We need a carrier for labs that run our pipetting robots. It holds three disposable reagent troughs in line in one deck track, so a row of 8 or 12 tips (9 mm pitch, 6 mm tapering to 1 mm) can draw from any of them. The carrier stays in use for years. Plan on 1,000 a year; far more troughs will sell alone. Each trough should hold at least 100 mL with 25 mm of wall above the liquid, not slop over at the robot's starts and stops, and leave no more than 1 mL when the tips stop 1 mm above the floor. Tips must clear everything inside by 1 mm, the three floors must agree within 0.5 mm, and any trough must lift out by hand without moving the others.

Tracks are 22.5 mm wide, and carriers 497 mm from front face to rear stop. Stay within 25 mm in front of that and 145 mm above the deck; tips reach down to 35 mm above it. The guides need a 19 mm sole with a 16.6 mm neck from 1.7 to 4.5 mm up. A 5 N sprung detent wants a side notch 289 mm behind the front face, 4.5 mm wide with 45° flanks. The loader's pinion drives a module 1, 20° rack underneath, pitch line 2.5 mm up and 3.9 mm left of centre. The stop's catch takes a slot 2.5 mm high and 5 mm deep, 15.5 mm up, and side recesses 6 x 8 x 1.5 mm centred 20.5 mm up. The sensor looks for a north pole 31 mm up on the rear face, the reader for a barcode in the last 15 mm of the right side. People read the type at the front.

Pushing a full one home should take at most 15 N. People will yank the front with 50 N, or carry it full by the front alone, and it mustn't bend. Keep it under 1.5 kg empty. Labs run at 15 to 35 °C and wipe with water or 70% ethanol; spills must rinse out without tools.

## Design

**What the track and the hand ask for**

The 22.5 mm track governs the width of everything. The loads are small except one. Full, the carrier weighs about 14.7 N (11.1 N empty with its troughs, plus 3 x 1.2 N of liquid). Carried by the front alone, that weight acts some 266 mm behind the hand: 14.7 N x 0.266 m = 3.9 N m. This sizes the handle more than the 50 N pull does.

**Three troughs in one narrow track**

1. *Three loose troughs on a reusable rail.* One long tub with three compartments would have fewer pieces, but one reagent could not be lifted out without the others. The troughs stand at 163 mm pitch and are 155.9 mm long over the finger lip. Using nearly the whole track length keeps 120 mL only 53 mm deep.

2. *Troughs stand in pockets.* Hanging them by their rims would need pockets about 90 mm deep with thin walls, and would hide the liquid level. Instead each trough sits 24.5 mm down in the rail and its rim stands 67 mm above it. Between two carriers of full height no finger reaches the lip from the side, so at both ends the wall runs on 15 mm above the rim, as a 12 mm wide tab to be gripped from above. The height limit leaves 16 mm for it (145 - 129). The tabs stand 24 mm beyond the last of 12 tips.

3. *The width is shared out from the track inwards.* The rail is 22 mm wide. Side walls of 1.25 mm leave a 19.5 mm pocket. The trough is 19.1 mm wide at the pocket's mouth, so it has 0.19 mm of play a side. Lengthwise it has about 0.8 mm at each end.

**Getting the last millilitre, at a known height**

4. *A 120° V floor in a matching V seat.* With a flat floor, the last 1 mm of liquid over the trough's inside area is about 2.3 mL, which misses the 1 mL limit. The V with its narrow keel keeps about 0.5 mL (4 mm² x 130 mm). The same V centres the trough and sets its height. The seat's straight part is 2 mm longer than the trough's, so a trough lying against one end of its pocket does not climb the seat's sloping end.

5. *Floor height.* The inside floor lies 38.8 mm above the deck (12 foot + 25.5 rail + 1.3 wall), within reach of the tips.

**Stopping the wave without blocking the tips**

6. *Three baffles, each a pair of fins with a gap.* Full cross walls would damp the wave too, but the bays could then empty unevenly. The 6 mm gap reaches the floor, so all four bays share one level. The baffles are 36 mm apart, four tip pitches, so each lies half a pitch from the nearest tips.

7. *Fin draft of 0.25° a side.* The fins are 0.6 mm thick at the top and 1.29 mm at the floor, just under the 1.3 mm wall. With the walls' 0.5° they would reach about 2 mm. Only ribs up to about 0.8 mm (0.6 of the wall) leave no sink marks; these will, low down, and must be thinned if that shifts the floors.

**A rail that is also the handle**

8. *Aluminium 6061-T6, milled from bar.* The same rail in steel would weigh about 2.7 kg (350 cm³ x 7.85 g/cm³); in aluminium it is 0.95 kg. A moulded plastic rail's 1.25 mm pocket walls would be some twenty times softer. A special extrusion would give only the outside; the pockets and hook would still have to be milled.

9. *The hook is one piece with the rail.* A separate handle would put about 3.6 N m (14.7 N x 0.246 m) through screws in the 7.9 mm of metal ahead of the first pocket. The hook stands out 22 mm and has a 19 mm finger opening.
   - 50 N at the tip: 50 N x 18 mm / 45 mm³ = 20 MPa at the 3.5 mm crown.
   - Carried full by the 3 mm lip: 3,900 N mm / 33 mm³ = about 120 MPa, and the curve adds about a tenth.
   - 6061-T6 yields at about 240 MPa. 6063-T5, at about 110 MPa, would bend.

**Sliding, latching and being driven**

10. *A separate acetal foot.* Cutting the deck's section into the rail would save a piece, but bare or anodised aluminium would then rub on the deck for years. The rack also lies in a 12 mm channel between the runners, where no hob can reach. Moulding forms the teeth along the tool's pull.

11. *The foot is located by bosses and clamped by screws.* Six bosses have 0.05 mm of play a side in the rail's sockets and hold the foot straight. The round one is 6 mm from the detent notch and fixes the notch lengthwise. The others have 1.5 mm of room each way. The farthest is 279 mm off: 0.3% moulding scatter gives 0.84 mm, and 15 K of warming gives 0.36 mm (279 x 87 x 10⁻⁶ x 15).

12. *The foot ends 1 mm short of the rail's rear face,* so metal meets the stop.

13. *Screw heads lie 1.6 mm above the rack's roots,* clear of the pinion. Wave washers follow the acetal as it creeps.

**Spills and labels**

14. *Open drains.* Each seat has a 5 mm drain, which also clears the trough's gate stub. The foot's bays fall at 15° to an open lane.

15. *The barcode lies in a 0.2 mm bed.* The film is 0.1 mm thick, so it stays below the side that passes neighbouring carriers. The type label lies on top of the hook, since a carrier in the next track would hide it on the side. The flat there is 16.4 x 21.4 mm, which leaves room for a label of 14 x 20 mm.

**Making it**

- Rail, 1,000 a year: saw flat bar, mill all over, drill, tap, anodise black. This asks for round inside corners, pockets open from above and a hook open from the side.
- Foot: injection moulding with two side slides for the grooves. This asks for even walls of about 2.3 mm, cross webs and 1° of draft.
- Trough, 3,000 a year and many more sold alone: injection moulding in medical polypropylene, gated at the keel. No undercuts; the tabs thin upwards by 0.5° a side, and the fill mark is a 0.2 mm ledge.
- Labels: die-cut PET film.
- Bought: six M3 x 12 button-head screws, six M3 wave washers, one 6 x 3 mm magnet.

**Putting it together**

1. Clean the rail. Bond the magnet 1 mm deep in the rear bore, north pole outward, and fill the bore flush with epoxy.
2. Set the foot's bosses in the sockets, the round one first.
3. Fit washers and screws with threadlocker and tighten to 0.15 N m, about 250 N each (0.15 / (0.2 x 0.003)).
4. Degrease the side and the top of the hook, and apply both labels.
5. Run the carrier through a master track.
6. Lower in the troughs, lips to the front.

**Check against the brief**

- At least 100 mL, 25 mm of wall above: met, 120 mL at the mark and 37 mm.
- At most 1 mL left: met on a level deck, about 0.5 mL.
- Tips clear by 1 mm: met, about 1.1 mm to the V's flanks and 1.2 mm at the fins with the trough against its pocket's end and leaning 1 mm at its rim. The robot's own error comes off this; if the 1 mm must include it, which is to be asked, the keel and the fins' gap must grow.
- Floors within 0.5 mm: to be measured on moulded troughs.
- No slopping over: to be tested.
- Trough lifts out alone: met with a free track beside it, about 1.5 N full. A fingertip reaches the lip from the side, through the 12 mm between troughs, so that side must be free of a neighbouring carrier. Otherwise to be tried: each hand pinches one tab from above. A fingertip has 12.4 mm between the tabs of two troughs (163 - 2 x 75.3) and 23 mm between two neighbours of full height (2 x 22.5 - 22), and at a friction of 0.2 a pinch of about 2 N holds each tab (1.55 / 2 / (2 x 0.2)). Whether gloved fingers get round the tabs there without moving the next trough has to be tried; if not, the troughs must be shorter. The inner finger hangs over the open reagent, so the glove must be clean; the buyer has to say if that will do, or the tabs need a grip on the outside.
- Track width 22.5 mm: met by the rail, 22 mm, and by a standing trough, 21.1 mm. A trough pushed sideways moves up to about 2.2 mm at its rim and reaches 1.5 mm into the next track, but only while it is pushed: the V seat's flanks slope at 30°, and a friction of 0.3 would hold it only on slopes up to 17°.
- 497 mm long, 25 mm in front, 145 mm high: met, 497, 22 and 144 mm over the tabs.
- Tip reach, 35 mm: met, 38.8 mm.
- Guides, notch, rack, catch and sensor: drawn to the given sizes; fit and magnet reading to be tested on a deck.
- Barcode in the last 15 mm: met, it starts 10.3 mm from the rear. Reading to be tested.
- Type shown at the front: met, a 20 x 14 mm label on top of the hook, in sight from the front and above with carriers on both sides; its wear under hands has to be tested.
- Push at most 15 N: not shown yet. It takes 12 N at a friction of 0.25 (3.7 N sliding + 8.3 N at the detent), plus about 1.3 N where the detent presses the foot on the far guide, but 15.2 N in all at 0.3. To be tested on a deck; if the friction is too high, the foot's rear corner needs a gentler lead-in.
- 50 N pull and carrying by the front: met, 20 MPa and about 130 MPa against 240 MPa. Repeated lifts swing it by 65 MPa about a mean of 65 MPa, where 6061-T6 bears about 75 MPa for 5 x 10⁸ loads.
- Under 1.5 kg: met, about 1.13 kg.
- Years of use: not shown for the foot. The buyer must give the number of loadings, and the wear of runners, rack and notch be tested over it.
- Temperature: met for the foot's growth, as worked above.
- Wiping and rinsing: the rail, foot and troughs stand water and 70% ethanol; the labels' print, and rinsing dried spills from the seam and screw slots, have to be tested. Bleach and strong alkali attack the anodising, soaking lifts the labels, and the carrier cannot be autoclaved. Drips run through onto the deck, which then needs wiping. Whether labs allow this is still open; if not, the drains must be closed and the pockets tipped out.

design.py (build123d, millimetres) builds the pieces and their assembly, and ends with product, the parts list, where each made piece names the folder of its shop programs. Its other words: bodies: what moves as one, the first standing still; joins: how the copies of a body hold; joints: a tree, each at 0 in the pose drawn; loose: taken away before the rest moves; stops: copies that meet at the end of a range; order: each copy with the way it comes from, and how far; show: about six seconds of the product at work; carries: the load of its use; yearly: how many are made in a year; spec: the ratings, loads, sizes and flows of such a product.

FILE: design.py
"""One-track deck carrier with three 120 mL reagent troughs. The hook is at the front, x = 0 is the rail's front face."""
from math import atan, cos, pi, radians, tan

from build123d import *


# Trough
TROUGH_L, TROUGH_W, TROUGH_H = 155.9, 21.1, 91.5  # over lip and rim
STRAIGHT = 129.5  # between the centres of the round ends
RIM_OUT, RIM_T = 0.4, 1.5
LIP_W, LIP_R = 11, 2  # finger lip at the front
TAB_W, TAB_H, TAB_R = 12, 15, 3  # upright grip at each end, where the wall runs on above the rim
DRAFT = 0.5
WALL = 1.3
VEE, KEEL_W, BILGE_R = 120, 3, 2.5  # V floor, its flat keel and its blend into the wall
MARK_Z, MARK_STEP = 54.5, 0.2  # fill mark, a ledge round the inside at 120 mL
TIP_PITCH = 9  # standard pitch of a row of pipetting tips
BAFFLES, BAFFLE_PITCH, BAFFLE_H = 3, 4 * TIP_PITCH, 80
BAFFLE_T, BAFFLE_GAP = 0.6, 6  # thickness at the top, and the passage at the floor
BAFFLE_DRAFT = 0.25  # from polished slots; it keeps the fins thinner than the wall down to the floor
ROOT_R = 0.4  # inside corners of the mouldings
TROUGHS, FIRST_TROUGH, TROUGH_PITCH, TROUGH_PROUD = 3, 83, 163, 67

# Rail
RAIL_L, RAIL_W, RAIL_H = 497, 22, 50  # length and width are the standard's for one 22.5 deck track
EDGE = 0.3
HOOK_OUT, HOOK_DROP, HOOK_R, HOOK_TIP_R = 22, 21, 13, 1
FINGER_R, HOOK_T = 9.5, 3.5
POCKET_W, LEAD_IN = 19.5, 0.5
POCKET_DEPTH, POCKET_R = 22, 3  # the radius carries the thin side walls
END_PLAY, SEAT_PLAY = 1.2, 2  # a pocket has room for a long, warm or tilted trough, and stops it short of the V seat's sloping ends
DRAIN_D = 5  # from the middle of each seat, where it also clears the stub of the trough's gate
SLOT_Z, SLOT_W, SLOT_DEPTH = 3.5, 2.5, 5  # rear catch
RECESS_Z, RECESS_W, RECESS_L, RECESS_DEPTH = 8.5, 6, 8, 1.5
MAGNET_D, MAGNET_T, MAGNET_Z = 6, 3, 19  # for the deck's presence sensor
MAGNET_BORE, MAGNET_DEPTH, DRILL_POINT = 6.2, 4, 118  # north pole outward, potted over with its epoxy

# Screws from below, through bosses of the foot that stand in sockets of the rail
SCREWS, SCREW_PITCH, DATUM = 6, 93, 3  # the round boss by the detent notch places the foot lengthwise
SOCKET_W, SOCKET_DEPTH, SOCKET_PLAY = 7, 1.5, 0.1  # all bosses place it sideways and hold it straight
GROWTH = 1.5  # room each way in the other sockets and holes, for the foot's scatter and expansion
SCREW_D, SCREW_L, SCREW_HOLE = 3, 12, 3.4  # ISO 7380 M3
WASHER_D, WASHER_BORE, WASHER_T = 7, 3.2, 0.5  # DIN 137 M3, pressed flat
HEAD_D, HEAD_H, KEY_AF = 5.7, 1.65, 2
TAP_DRILL, TAP_DEPTH, DRILL_DEPTH = 2.5, 9.5, 12

# Guide foot
FOOT_L, FOOT_H, FOOT_NOSE, FOOT_R, FOOT_DRAFT = 498, 12, 2, 4, 1
SOLE_W, SOLE_H = 19, 1.2
WAIST_W, WAIST_FROM, WAIST_TO, BAND_Z = 16.6, 1.7, 4.5, 5.2  # between the grooves for the deck's guides
NOTCH_X, NOTCH_W, NOTCH_FLANK, SLIT_W, NOTCH_DEPTH = 289, 4.5, 45, 2, 3.3
CHANNEL_W, CHANNEL_H = 12, 1.5
FOOT_WALL, NOTCH_WALL, CORE_FROM, WEBS_A_SCREW = 2.3, 1.5, 1, 3
FLOOR_Z, FLOOR_FALL, LANE_Z = 5, 15, 7.5  # the coring's floor falls to a lane that is open to the deck
MODULE, PRESSURE_ANGLE, BACKLASH, TEETH, RACK_W = 1, 20, 0.15, 156, 4.2  # rack for the loader's pinion

# Labels: size and middle, of the type on the hook's top and of the barcode on the rail's side
LABEL_T, LABEL_R = 0.1, 0.5
TYPE_LABEL, TYPE_LABEL_AT = (14, 20), (-1, 0)
CODE_LABEL, CODE_LABEL_AT = (9.5, 33), (491.5, 31.5)
BED_X, BED_Z, BED_DEPTH, BED_R = 483.5, 13, 0.2, 3  # the barcode lies sunk in the leading end

# Worked out
SLOPE, VEE_SLOPE = tan(radians(DRAFT)), tan(radians(90 - VEE / 2))
KEEL_Z = RAIL_H + TROUGH_PROUD - TROUGH_H  # above the rail's underside
SEAT_Z = KEEL_Z - KEEL_W / 2 * VEE_SLOPE  # apex of the V seat
FINGER_Z = RAIL_H - HOOK_T - FINGER_R
POCKET_STRAIGHT, SEAT_STRAIGHT = STRAIGHT + END_PLAY, STRAIGHT + SEAT_PLAY
POCKET_Z = RAIL_H - POCKET_DEPTH
POCKET_X = [FIRST_TROUGH + i * TROUGH_PITCH for i in range(TROUGHS)]
SCREW_X = [RAIL_L / 2 + (i - (SCREWS - 1) / 2) * SCREW_PITCH for i in range(SCREWS)]
SCREW_Y = -RACK_W / 2  # middle of the lane beside the rack
SLOT_X = [x for x in SCREW_X if x != SCREW_X[DATUM]]
SLOT_STRAIGHT = SCREW_D + 2 * GROWTH - SCREW_HOLE
SOCKET_STRAIGHT = SLOT_STRAIGHT + 2 * GROWTH
WEB_X = [SCREW_X[0] + i * SCREW_PITCH / WEBS_A_SCREW for i in range((SCREWS - 1) * WEBS_A_SCREW + 1)]
FOOT_X = FOOT_L / 2 - FOOT_NOSE  # middle of the foot
CORE_L = FOOT_L - FOOT_NOSE - FOOT_WALL - CORE_FROM
CORE_X = CORE_FROM + CORE_L / 2
TOOTH_H = 2.25 * MODULE
ROOT_Z = CHANNEL_H + TOOTH_H
UP = (Align.CENTER, Align.CENTER, Align.MIN)


def drill_point(d):
    return d / 2 / tan(radians(DRILL_POINT / 2))


def blind_hole(d, depth):
    """A drilled hole along +z, with its point."""
    with BuildPart() as hole:
        with BuildSketch(Plane.XZ):
            Polygon((0, 0), (d / 2, 0), (d / 2, depth), (0, depth + drill_point(d)), align=None)
        revolve(axis=Axis.Z)
    return hole.part


def at_screws(width, straight):
    """A circle at the datum screw, and a slot at each of the others."""
    with BuildSketch() as outlines:
        with Locations((SCREW_X[DATUM], SCREW_Y)):
            Circle(width / 2)
        with Locations([(x, SCREW_Y) for x in SLOT_X]):
            SlotCenterToCenter(straight, width)
    return outlines.sketch


def make_rail():
    """Origin: middle of the lower front edge."""
    tip_z = RAIL_H - HOOK_DROP
    with BuildPart() as rail:
        with BuildSketch(Plane.XZ) as side:
            with BuildLine():
                Polyline((0, FINGER_Z), (0, 0), (RAIL_L, 0), (RAIL_L, RAIL_H), (-HOOK_OUT, RAIL_H),
                         (-HOOK_OUT, tip_z), (-2 * FINGER_R, tip_z), (-2 * FINGER_R, FINGER_Z))
                CenterArc((-FINGER_R, FINGER_Z), FINGER_R, 0, 180)
            make_face()
            fillet(side.vertices().group_by(Axis.X)[0].sort_by(Axis.Y)[-1], HOOK_R)
            fillet(side.vertices().filter_by_position(Axis.Y, tip_z - 1, tip_z + 1), HOOK_TIP_R)
        extrude(amount=RAIL_W / 2, both=True)
        chamfer(rail.faces().filter_by(Axis.Y).edges(), EDGE)

        # Pockets, each with a lead-in, a V seat and a drain
        with BuildSketch(Plane.XY.offset(RAIL_H)):
            with Locations([(x, 0) for x in POCKET_X]):
                SlotCenterToCenter(POCKET_STRAIGHT, POCKET_W)
        extrude(amount=-POCKET_DEPTH, mode=Mode.SUBTRACT)
        fillet(rail.edges(Select.LAST).group_by(Axis.Z)[0], POCKET_R)
        chamfer([e for w in rail.faces().sort_by(Axis.Z)[-1].inner_wires() for e in w.edges()], LEAD_IN)
        seat = round_ended([(0, SEAT_Z), ((POCKET_Z - SEAT_Z) / VEE_SLOPE, POCKET_Z), (0, POCKET_Z)], straight=SEAT_STRAIGHT)
        with Locations([(x, 0) for x in POCKET_X]):
            add(seat, mode=Mode.SUBTRACT)
            Cylinder(DRAIN_D / 2, POCKET_Z, align=UP, mode=Mode.SUBTRACT)

        # Rear catch: a slot across, and a recess in each side above it
        with Locations((RAIL_L, 0, SLOT_Z)):
            Box(2 * SLOT_DEPTH, RAIL_W, SLOT_W, align=UP, mode=Mode.SUBTRACT)
        with BuildSketch(Plane.XZ.offset(RAIL_W / 2), Plane.XZ.offset(-RAIL_W / 2)):
            with Locations((RAIL_L, RECESS_Z)):
                SlotOverall(2 * RECESS_L, RECESS_W)
        extrude(amount=RECESS_DEPTH, both=True, mode=Mode.SUBTRACT)

        # Bed of the barcode label, open to the top and the rear
        with BuildSketch(Plane.XZ.offset(RAIL_W / 2)), Locations((RAIL_L, RAIL_H)):
            RectangleRounded(2 * (RAIL_L - BED_X), 2 * (RAIL_H - BED_Z), BED_R)
        extrude(amount=-BED_DEPTH, mode=Mode.SUBTRACT)

        # Sockets for the foot's bosses, magnet bore and tapped holes
        extrude(at_screws(SOCKET_W, SOCKET_STRAIGHT), SOCKET_DEPTH, mode=Mode.SUBTRACT)
        with Locations(Location((RAIL_L, 0, MAGNET_Z), (0, -90, 0))):
            add(blind_hole(MAGNET_BORE, MAGNET_DEPTH), mode=Mode.SUBTRACT)
        with Locations([(x, SCREW_Y) for x in SCREW_X]):
            add(blind_hole(TAP_DRILL, DRILL_DEPTH), mode=Mode.SUBTRACT)
            Cylinder(SCREW_D / 2, TAP_DEPTH, align=UP, mode=Mode.SUBTRACT)
    return rail.part


def foot_outside():
    """The foot's outer form: sole, grooved waist and band."""
    levels = [(0, SOLE_W), (SOLE_H, SOLE_W), (WAIST_FROM, WAIST_W), (WAIST_TO, WAIST_W), (BAND_Z, RAIL_W), (FOOT_H, RAIL_W)]
    with BuildPart() as outside:
        for z, width in levels:
            with BuildSketch(Plane.XY.offset(z)), Locations((FOOT_X, 0)):
                RectangleRounded(FOOT_L - 2 * (FOOT_H - z) * tan(radians(FOOT_DRAFT)), width, FOOT_R)
        loft(ruled=True)
    return outside.part


def foot_coring():
    # The room that keeps the foot's walls even; every bay between its cross webs drains into the lane
    floor, depth = Plane.XY.offset(FLOOR_Z), FOOT_H - FLOOR_Z
    reach = depth / tan(radians(FLOOR_FALL))
    with BuildPart() as coring:
        with BuildSketch(Plane.XY.offset(FOOT_H)), Locations((CORE_X, 0)):
            RectangleRounded(CORE_L, RAIL_W - 2 * FOOT_WALL, FOOT_R - FOOT_WALL)
        extrude(amount=-depth, taper=FOOT_DRAFT)
        with BuildSketch(Plane.YZ):
            Polygon((0, FLOOR_Z), (reach, FOOT_H), (-reach, FOOT_H), align=None)
        extrude(amount=RAIL_L, mode=Mode.INTERSECT)
        with BuildSketch(floor), Locations([(x, 0) for x in WEB_X]):
            Rectangle(FOOT_WALL, RAIL_W)
        extrude(amount=depth, taper=FOOT_DRAFT, mode=Mode.SUBTRACT)
        with BuildSketch(floor), Locations((NOTCH_X, RAIL_W / 2), (NOTCH_X, -RAIL_W / 2)):  # the wall behind the notches
            RectangleRounded(SLIT_W + 2 * NOTCH_WALL, 2 * (NOTCH_DEPTH + NOTCH_WALL), NOTCH_WALL)
        extrude(amount=depth, taper=FOOT_DRAFT, mode=Mode.SUBTRACT)
        fillet([edge for edge in coring.edges() if FLOOR_Z + 0.1 < edge.bounding_box().max.Z < LANE_Z], ROOT_R)  # round the floor's rim
    return coring.part


def foot_bosses():
    # They reach from the screws' washers, high above the pinion, up into the rail's sockets
    seam = Pos(Z=FOOT_H) * at_screws(SOCKET_W - SOCKET_PLAY, SLOT_STRAIGHT)
    with BuildPart() as bosses:
        extrude(seam, SOCKET_DEPTH, taper=FOOT_DRAFT)
        extrude(seam, LANE_Z - FOOT_H, taper=-FOOT_DRAFT)
    return bosses.part


def foot_holes():
    with BuildPart() as holes:
        extrude(Pos(Z=LANE_Z) * at_screws(SCREW_HOLE, SLOT_STRAIGHT), FOOT_H + SOCKET_DEPTH - LANE_Z, taper=-FOOT_DRAFT)
    return holes.part


def foot_channel():
    """The room between the runners: the rack along one side, which runs out at the rear, and the open lane along the other."""
    tooth_root = pi * MODULE / 2 - BACKLASH + 2 * 1.25 * MODULE * tan(radians(PRESSURE_ANGLE))
    with BuildPart() as channel:
        with BuildSketch(), Locations((FOOT_X, 0)):
            Rectangle(FOOT_L + 2 * FOOT_WALL, CHANNEL_W)
        extrude(amount=CHANNEL_H, taper=FOOT_DRAFT)
        with BuildSketch(), Locations((CORE_FROM + FOOT_L / 2, 0)):
            Rectangle(FOOT_L, CHANNEL_W)
        extrude(amount=ROOT_Z, taper=FOOT_DRAFT)
        with BuildSketch(Plane.XZ.offset(-CHANNEL_W / 2)), Locations((FOOT_X, ROOT_Z - TOOTH_H / 2)):
            with GridLocations(pi * MODULE, 0, TEETH, 1):
                Trapezoid(tooth_root, TOOTH_H, 90 - PRESSURE_ANGLE, rotation=180)
        extrude(amount=CHANNEL_W / 2, mode=Mode.SUBTRACT)
        with BuildSketch(), Locations((CORE_X, SCREW_Y)):
            Rectangle(CORE_L, CHANNEL_W - RACK_W)
        extrude(amount=LANE_Z, taper=FOOT_DRAFT)
    return channel.part


def foot_notches():
    # A slit with a flared mouth, on whose flanks the nose of the deck's detent rests
    flare = (NOTCH_W - SLIT_W) / 2 * tan(radians(NOTCH_FLANK))
    half = [(NOTCH_W / 2, 0), (SLIT_W / 2, flare), (SLIT_W / 2 - (NOTCH_DEPTH - flare) * tan(radians(FOOT_DRAFT)), NOTCH_DEPTH)]
    with BuildPart() as notches:
        with BuildSketch(), Locations((NOTCH_X, -RAIL_W / 2)):
            Polygon(*half, *((-x, y) for x, y in reversed(half)), align=None)
        extrude(amount=FOOT_H)
        mirror(about=Plane.XZ)
    return notches.part


def make_foot():
    """Origin: on the deck, under the rail's origin."""
    with BuildPart() as foot:
        add(foot_outside())
        add(foot_coring(), mode=Mode.SUBTRACT)
        add(foot_bosses())
        for room in (foot_notches(), foot_holes(), foot_channel()):
            add(room, mode=Mode.SUBTRACT)
    return foot.part


def round_ended(points, blend=0, straight=STRAIGHT):
    """A half section (radius, height) carried along both straights and round both ends; blend rounds its third corner."""
    with BuildPart() as solid:
        with BuildSketch(Plane.YZ.offset(straight / 2)) as half:
            Polygon(*points, align=None)
            if blend:
                fillet(half.vertices().sort_by_distance(points[2])[0], blend)
        revolve(axis=Axis((straight / 2, 0, 0), (0, 0, -1)), revolution_arc=180)
        extrude(half.sketch, amount=straight, dir=(-1, 0, 0))
        add(solid.part.rotate(Axis.Z, 180))
    return solid.part


def wall_radius(z, inset=0):
    return TROUGH_W / 2 - RIM_OUT - (TROUGH_H - z) * SLOPE - inset


def floor_section(inset):
    """Keel and V up to the wall, inset from the outside."""
    keel = KEEL_W / 2 - inset * tan(radians(45 - VEE / 4))
    rise = (wall_radius(inset, inset) - keel) * VEE_SLOPE / (1 - SLOPE * VEE_SLOPE)
    return [(0, inset), (keel, inset), (keel + rise / VEE_SLOPE, inset + rise)]


def trough_tabs():
    """The grips on the rim, still solid; the trough's room cuts their inner faces."""
    top, rim_r = TROUGH_H + TAB_H, TROUGH_W / 2
    with BuildPart() as tabs:
        with BuildSketch(Plane.YZ.offset(STRAIGHT / 2)):
            Polygon((0, TROUGH_H), (rim_r, TROUGH_H), (rim_r - TAB_H * SLOPE, top), (0, top), align=None)
        revolve(axis=Axis((STRAIGHT / 2, 0, 0), (0, 0, -1)), revolution_arc=180)
        with BuildSketch(Plane.YZ) as front:
            with Locations((0, TROUGH_H + TAB_H / 2)):
                Trapezoid(TAB_W, TAB_H, 90 - DRAFT)
            fillet(front.vertices().group_by(Axis.Y)[-1], TAB_R)
        extrude(amount=TROUGH_L, mode=Mode.INTERSECT)
        mirror(about=Plane.YZ)
    return tabs.part


def trough_outside():
    rim_z, rim_r = TROUGH_H - RIM_T, TROUGH_W / 2
    lip_x = STRAIGHT / 2 + rim_r - TROUGH_L
    lip_root_x, lip_root_y = -STRAIGHT / 2 - rim_r * cos(radians(70)), rim_r * cos(radians(20))
    with BuildPart() as outside:
        add(round_ended([*floor_section(0), (wall_radius(rim_z), rim_z), (0, rim_z)], BILGE_R))
        with BuildSketch(Plane.XY.offset(rim_z)) as rim:
            Polygon((lip_x, LIP_W / 2), (lip_x, -LIP_W / 2), (lip_root_x, -lip_root_y), (lip_root_x, lip_root_y), align=None)
            fillet(rim.vertices().group_by(Axis.X)[0], LIP_R)
            SlotCenterToCenter(STRAIGHT, TROUGH_W)
        extrude(amount=RIM_T)
        add(trough_tabs())
    return outside.part


def baffled(points, blend=0):
    """A round-ended room less the baffles: pairs of fins, with a passage between them down to the floor."""
    with BuildPart() as room:
        add(round_ended(points, blend))
        with BuildSketch(), GridLocations(BAFFLE_PITCH, BAFFLE_GAP + TROUGH_W / 2, BAFFLES, 2):
            Rectangle(BAFFLE_T + 2 * BAFFLE_H * tan(radians(BAFFLE_DRAFT)), TROUGH_W / 2)
        extrude(amount=BAFFLE_H, taper=BAFFLE_DRAFT, mode=Mode.SUBTRACT)

        # Round the corners where the fins meet wall and floor
        fins = [face for face in room.faces() if face.bounding_box().size.X < BAFFLE_GAP]
        roots = [edge for face in fins for edge in face.edges() if sum(edge in other.edges() for other in fins) == 1]
        fillet([edge for edge in roots if edge.bounding_box().size.Z > 0.1 or edge.center().Z < MARK_Z / 2], ROOT_R)
    return room.part


def trough_room():
    """The wetted room, a little wider above the fill mark."""
    upper, top = WALL - MARK_STEP, TROUGH_H + TAB_H  # on up between the tabs
    with BuildPart() as room:
        add(baffled([*floor_section(WALL), (wall_radius(MARK_Z, WALL), MARK_Z), (0, MARK_Z)], BILGE_R - WALL))
        add(baffled([(0, MARK_Z), *((wall_radius(z, upper), z) for z in (MARK_Z, top)), (0, top)]))
    return room.part


def make_trough():
    """Origin: middle of the keel's underside."""
    with BuildPart() as trough:
        add(trough_outside())
        add(trough_room(), mode=Mode.SUBTRACT)
    return trough.part


def label(size):
    with BuildPart() as film:
        with BuildSketch():
            RectangleRounded(*size, LABEL_R)
        extrude(amount=LABEL_T)
    return film.part


def make_type_label():
    return label(TYPE_LABEL)


def make_barcode_label():
    return label(CODE_LABEL)


def make_screw():
    with BuildPart() as screw:
        with BuildSketch(Plane.XZ):
            with BuildLine():
                Polyline((0.6 * KEY_AF, HEAD_H), (0, HEAD_H), (0, -SCREW_L), (SCREW_D / 2, -SCREW_L), (SCREW_D / 2, 0), (HEAD_D / 2, 0), (HEAD_D / 2, 0.25))
                RadiusArc((HEAD_D / 2, 0.25), (0.6 * KEY_AF, HEAD_H), -HEAD_D / 2)
            make_face()
        revolve(axis=Axis.Z)
        with BuildSketch(Plane.XY.offset(HEAD_H)):
            RegularPolygon(KEY_AF / 2, 6, major_radius=False)
        extrude(amount=-KEY_AF / 2, mode=Mode.SUBTRACT)
    return screw.part


def make_washer():
    with BuildPart() as washer:
        Cylinder(WASHER_D / 2, WASHER_T, align=UP)
        Hole(WASHER_BORE / 2)
    return washer.part


def make_magnet():
    with BuildPart() as magnet:
        Cylinder(MAGNET_D / 2, MAGNET_T, align=UP)
        chamfer(magnet.edges().filter_by(GeomType.CIRCLE), 0.15)
    return magnet.part


def on_side(at, sunk=0):
    return Location((at[0], sunk - RAIL_W / 2, FOOT_H + at[1]), (90, 0, 0))


if __name__ == "__main__":
    trough, screw, washer = make_trough(), make_screw(), make_washer()
    assembly = Compound(children=[
        Location((0, 0, FOOT_H)) * make_rail(),  # Rail-1
        Location((0, 0, 0)) * make_foot(),  # Guide foot-1
        *[Location((x, SCREW_Y, LANE_Z - WASHER_T)) * washer for x in SCREW_X],  # Washer
        *[Location((x, SCREW_Y, LANE_Z - WASHER_T), (180, 0, 0)) * screw for x in SCREW_X],  # Screw
        Location((RAIL_L - MAGNET_DEPTH, 0, FOOT_H + MAGNET_Z), (0, 90, 0)) * make_magnet(),  # Magnet-1
        Location((*TYPE_LABEL_AT, FOOT_H + RAIL_H)) * make_type_label(),  # Type label-1
        on_side(CODE_LABEL_AT, BED_DEPTH) * make_barcode_label(),  # Barcode label-1
        *[Location((x, 0, FOOT_H + KEEL_Z)) * trough for x in POCKET_X],  # Trough
    ])

TOP = FOOT_H + RAIL_H
LIFT = 40
NUMBERS = range(1, TROUGHS + 1)
PINCH = [POCKET_X[0], -wall_radius(MARK_Z), FOOT_H + KEEL_Z + MARK_Z]  # where the middle baffle backs the walls
TROUGH_N, CARRIER_N, FILL_N = 0.35, 11.1, 1.2  # weights of a trough, of the empty carrier and of 120 mL
HOOK = [-2 * FINGER_R, 0, FOOT_H + FINGER_Z - 3]

# The deck's detent is a sprung nose that meets the foot's rear corner, rides along its side and drops into the notch
FRICTION, DETENT_N, STOP_N = 0.25, 5, 15
SLIDE_N = round(FRICTION * (CARRIER_N + TROUGHS * FILL_N), 1)
RIDE_N = SLIDE_N + FRICTION * DETENT_N
CLIMB_N, DROP_N = (round(SLIDE_N + DETENT_N * tan(atan(FRICTION) + way * radians(NOTCH_FLANK)), 1) for way in (1, -1))
RIDE = FOOT_L - FOOT_NOSE - NOTCH_X
MEET = RAIL_L - RIDE
DECK_SOURCE = f"worked for a full carrier at a friction of {FRICTION}; the deck's detent is taken as a nose of 4 mm on {DETENT_N} N"

product = {
    "name": "One-track carrier with three 120 mL reagent troughs",
    "yearly": 1000,  # carriers; the troughs are also sold alone, in far greater numbers
    "pieces": {
        "Rail": {"folder": "rail", "material": "aluminium 6061-T6", "finish": "black anodised"},
        "Guide foot": {"folder": "guide_foot", "material": "acetal (POM)", "finish": "#38383a plastic"},
        "Trough": {"folder": "trough", "material": "PP medical", "finish": "#f0eeec plastic"},  # unpigmented and milky
        # Printed self-adhesive film; the print is left off
        "Type label": {"folder": "type_label", "material": "PET", "finish": "white plastic"},
        "Barcode label": {"folder": "barcode_label", "material": "PET", "finish": "white plastic"},
        # The spring washers keep the foot pressed on as the acetal creeps
        "Washer": {"bought": f"DIN137 M{SCREW_D}", "material": "stainless spring steel 301", "finish": "stainless steel"},
        # Free-running, set with liquid threadlocker at 0.15 N m: 250 N each, and 12 MPa on the acetal
        "Screw": {"bought": f"ISO7380 M{SCREW_D}x{SCREW_L}", "material": "stainless steel 304", "finish": "stainless steel"},
        "Magnet": {"bought": f"MAGNET {MAGNET_D}x{MAGNET_T}"},
    },
    "bodies": {"carrier": ["Rail-1"], **{f"trough {n}": [f"Trough-{n}"] for n in NUMBERS}},
    "joins": [["Magnet-1", "Rail-1", "glue"], ["Type label-1", "Rail-1", "glue"], ["Barcode label-1", "Rail-1", "glue"]],
    "joints": [{"name": f"lift {n}", "type": "slide", "on": "carrier", "moves": f"trough {n}", "at": [x, 0, TOP],
                "axis": [0, 0, 1], "range": [0, LIFT], "loose": True} for n, x in zip(NUMBERS, POCKET_X)],
    "stops": [{"joint": f"lift {n}", "at": 0, "between": [f"Trough-{n}", "Rail-1"]} for n in NUMBERS],
    "order": [
        {"put": ["Rail-1"]},
        {"put": ["Magnet-1"], "from": [1, 0, 0], "travel": 10},
        {"put": ["Guide foot-1"], "from": [0, 0, -1], "travel": 20},
        {"put": [f"Washer-{i + 1}" for i in range(SCREWS)], "from": [0, 0, -1], "travel": 10},
        {"put": [f"Screw-{i + 1}" for i in range(SCREWS)], "from": [0, 0, -1], "travel": 25},
        {"put": ["Type label-1"], "from": [0, 0, 1], "travel": 10},
        {"put": ["Barcode label-1"], "from": [0, -1, 0], "travel": 10},
        {"put": [f"Trough-{n}" for n in NUMBERS], "from": [0, 0, 1], "travel": LIFT},
    ],
    "show": [*[{"move": {f"lift {n}": LIFT}, "seconds": 1} for n in NUMBERS], *[{"move": {f"lift {n}": 0}, "seconds": 1} for n in NUMBERS]],
    "carries": [{"on": [f"Trough-{n}"], "newtons": FILL_N} for n in NUMBERS],
    "spec": {
        "size": [RAIL_L + HOOK_OUT, RAIL_W, TOP + TROUGH_PROUD + TAB_H],
        "mates": [["Trough-1", "pitch 9"]],
        "wetted": [f"Trough-{n}" for n in NUMBERS],
        "meets": ["water", "ethanol"],
        "range_c": [15, 35],
        "loads": [{"on": "Rail-1", "newtons": 50, "way": [-1, 0, 0], "at": HOOK}],
        "acts": [
            {"act": "seat trough", "joint": "lift 1", "from": LIFT, "to": 0, "grip": "Trough-1", "at": PINCH, "hold": "Rail-1",
             "by": ["weight", ["Trough-1", "Rail-1"]], "curve": [[LIFT, -TROUGH_N], [0, -TROUGH_N]], "source": "worked"},
            {"act": "lift", "mate": "bench", "grip": "Rail-1", "at": [RAIL_L / 2, -RAIL_W / 2, FOOT_H + RAIL_H / 2],
             "by": ["weight"], "curve": [[0, 0], [1, CARRIER_N], [100, CARRIER_N]], "source": "worked"},
            {"act": "push onto deck", "mate": "deck track 22.5", "grip": "Rail-1", "at": [-HOOK_OUT, 0, HOOK[2]],
             "by": ["runners and grooves rubbing on the deck", "the deck's detent"],
             "curve": [[0, 0], [1, SLIDE_N], [MEET - 1, SLIDE_N], [MEET, CLIMB_N], [MEET + FOOT_R, RIDE_N], [RAIL_L - NOTCH_W / 2, RIDE_N],
                       [RAIL_L - 0.5, DROP_N], [RAIL_L, STOP_N]], "source": DECK_SOURCE},
            {"act": "pull off deck", "mate": "deck track 22.5", "grip": "Rail-1", "at": HOOK,
             "by": ["runners and grooves rubbing on the deck", "the deck's detent"],
             "curve": [[0, 0], [0.5, CLIMB_N], [NOTCH_W / 2, RIDE_N], [RIDE - FOOT_R, RIDE_N], [RIDE, DROP_N], [RIDE + 1, SLIDE_N],
                       [RAIL_L, SLIDE_N]], "source": DECK_SOURCE},
            {"act": "take trough out", "joint": "lift 1", "from": 0, "to": LIFT, "grip": "Trough-1", "at": PINCH, "hold": "Rail-1",
             "by": ["weight", ["Trough-1", "Rail-1"]], "curve": [[0, TROUGH_N], [LIFT, TROUGH_N]], "source": "worked"},
        ],
    },
}
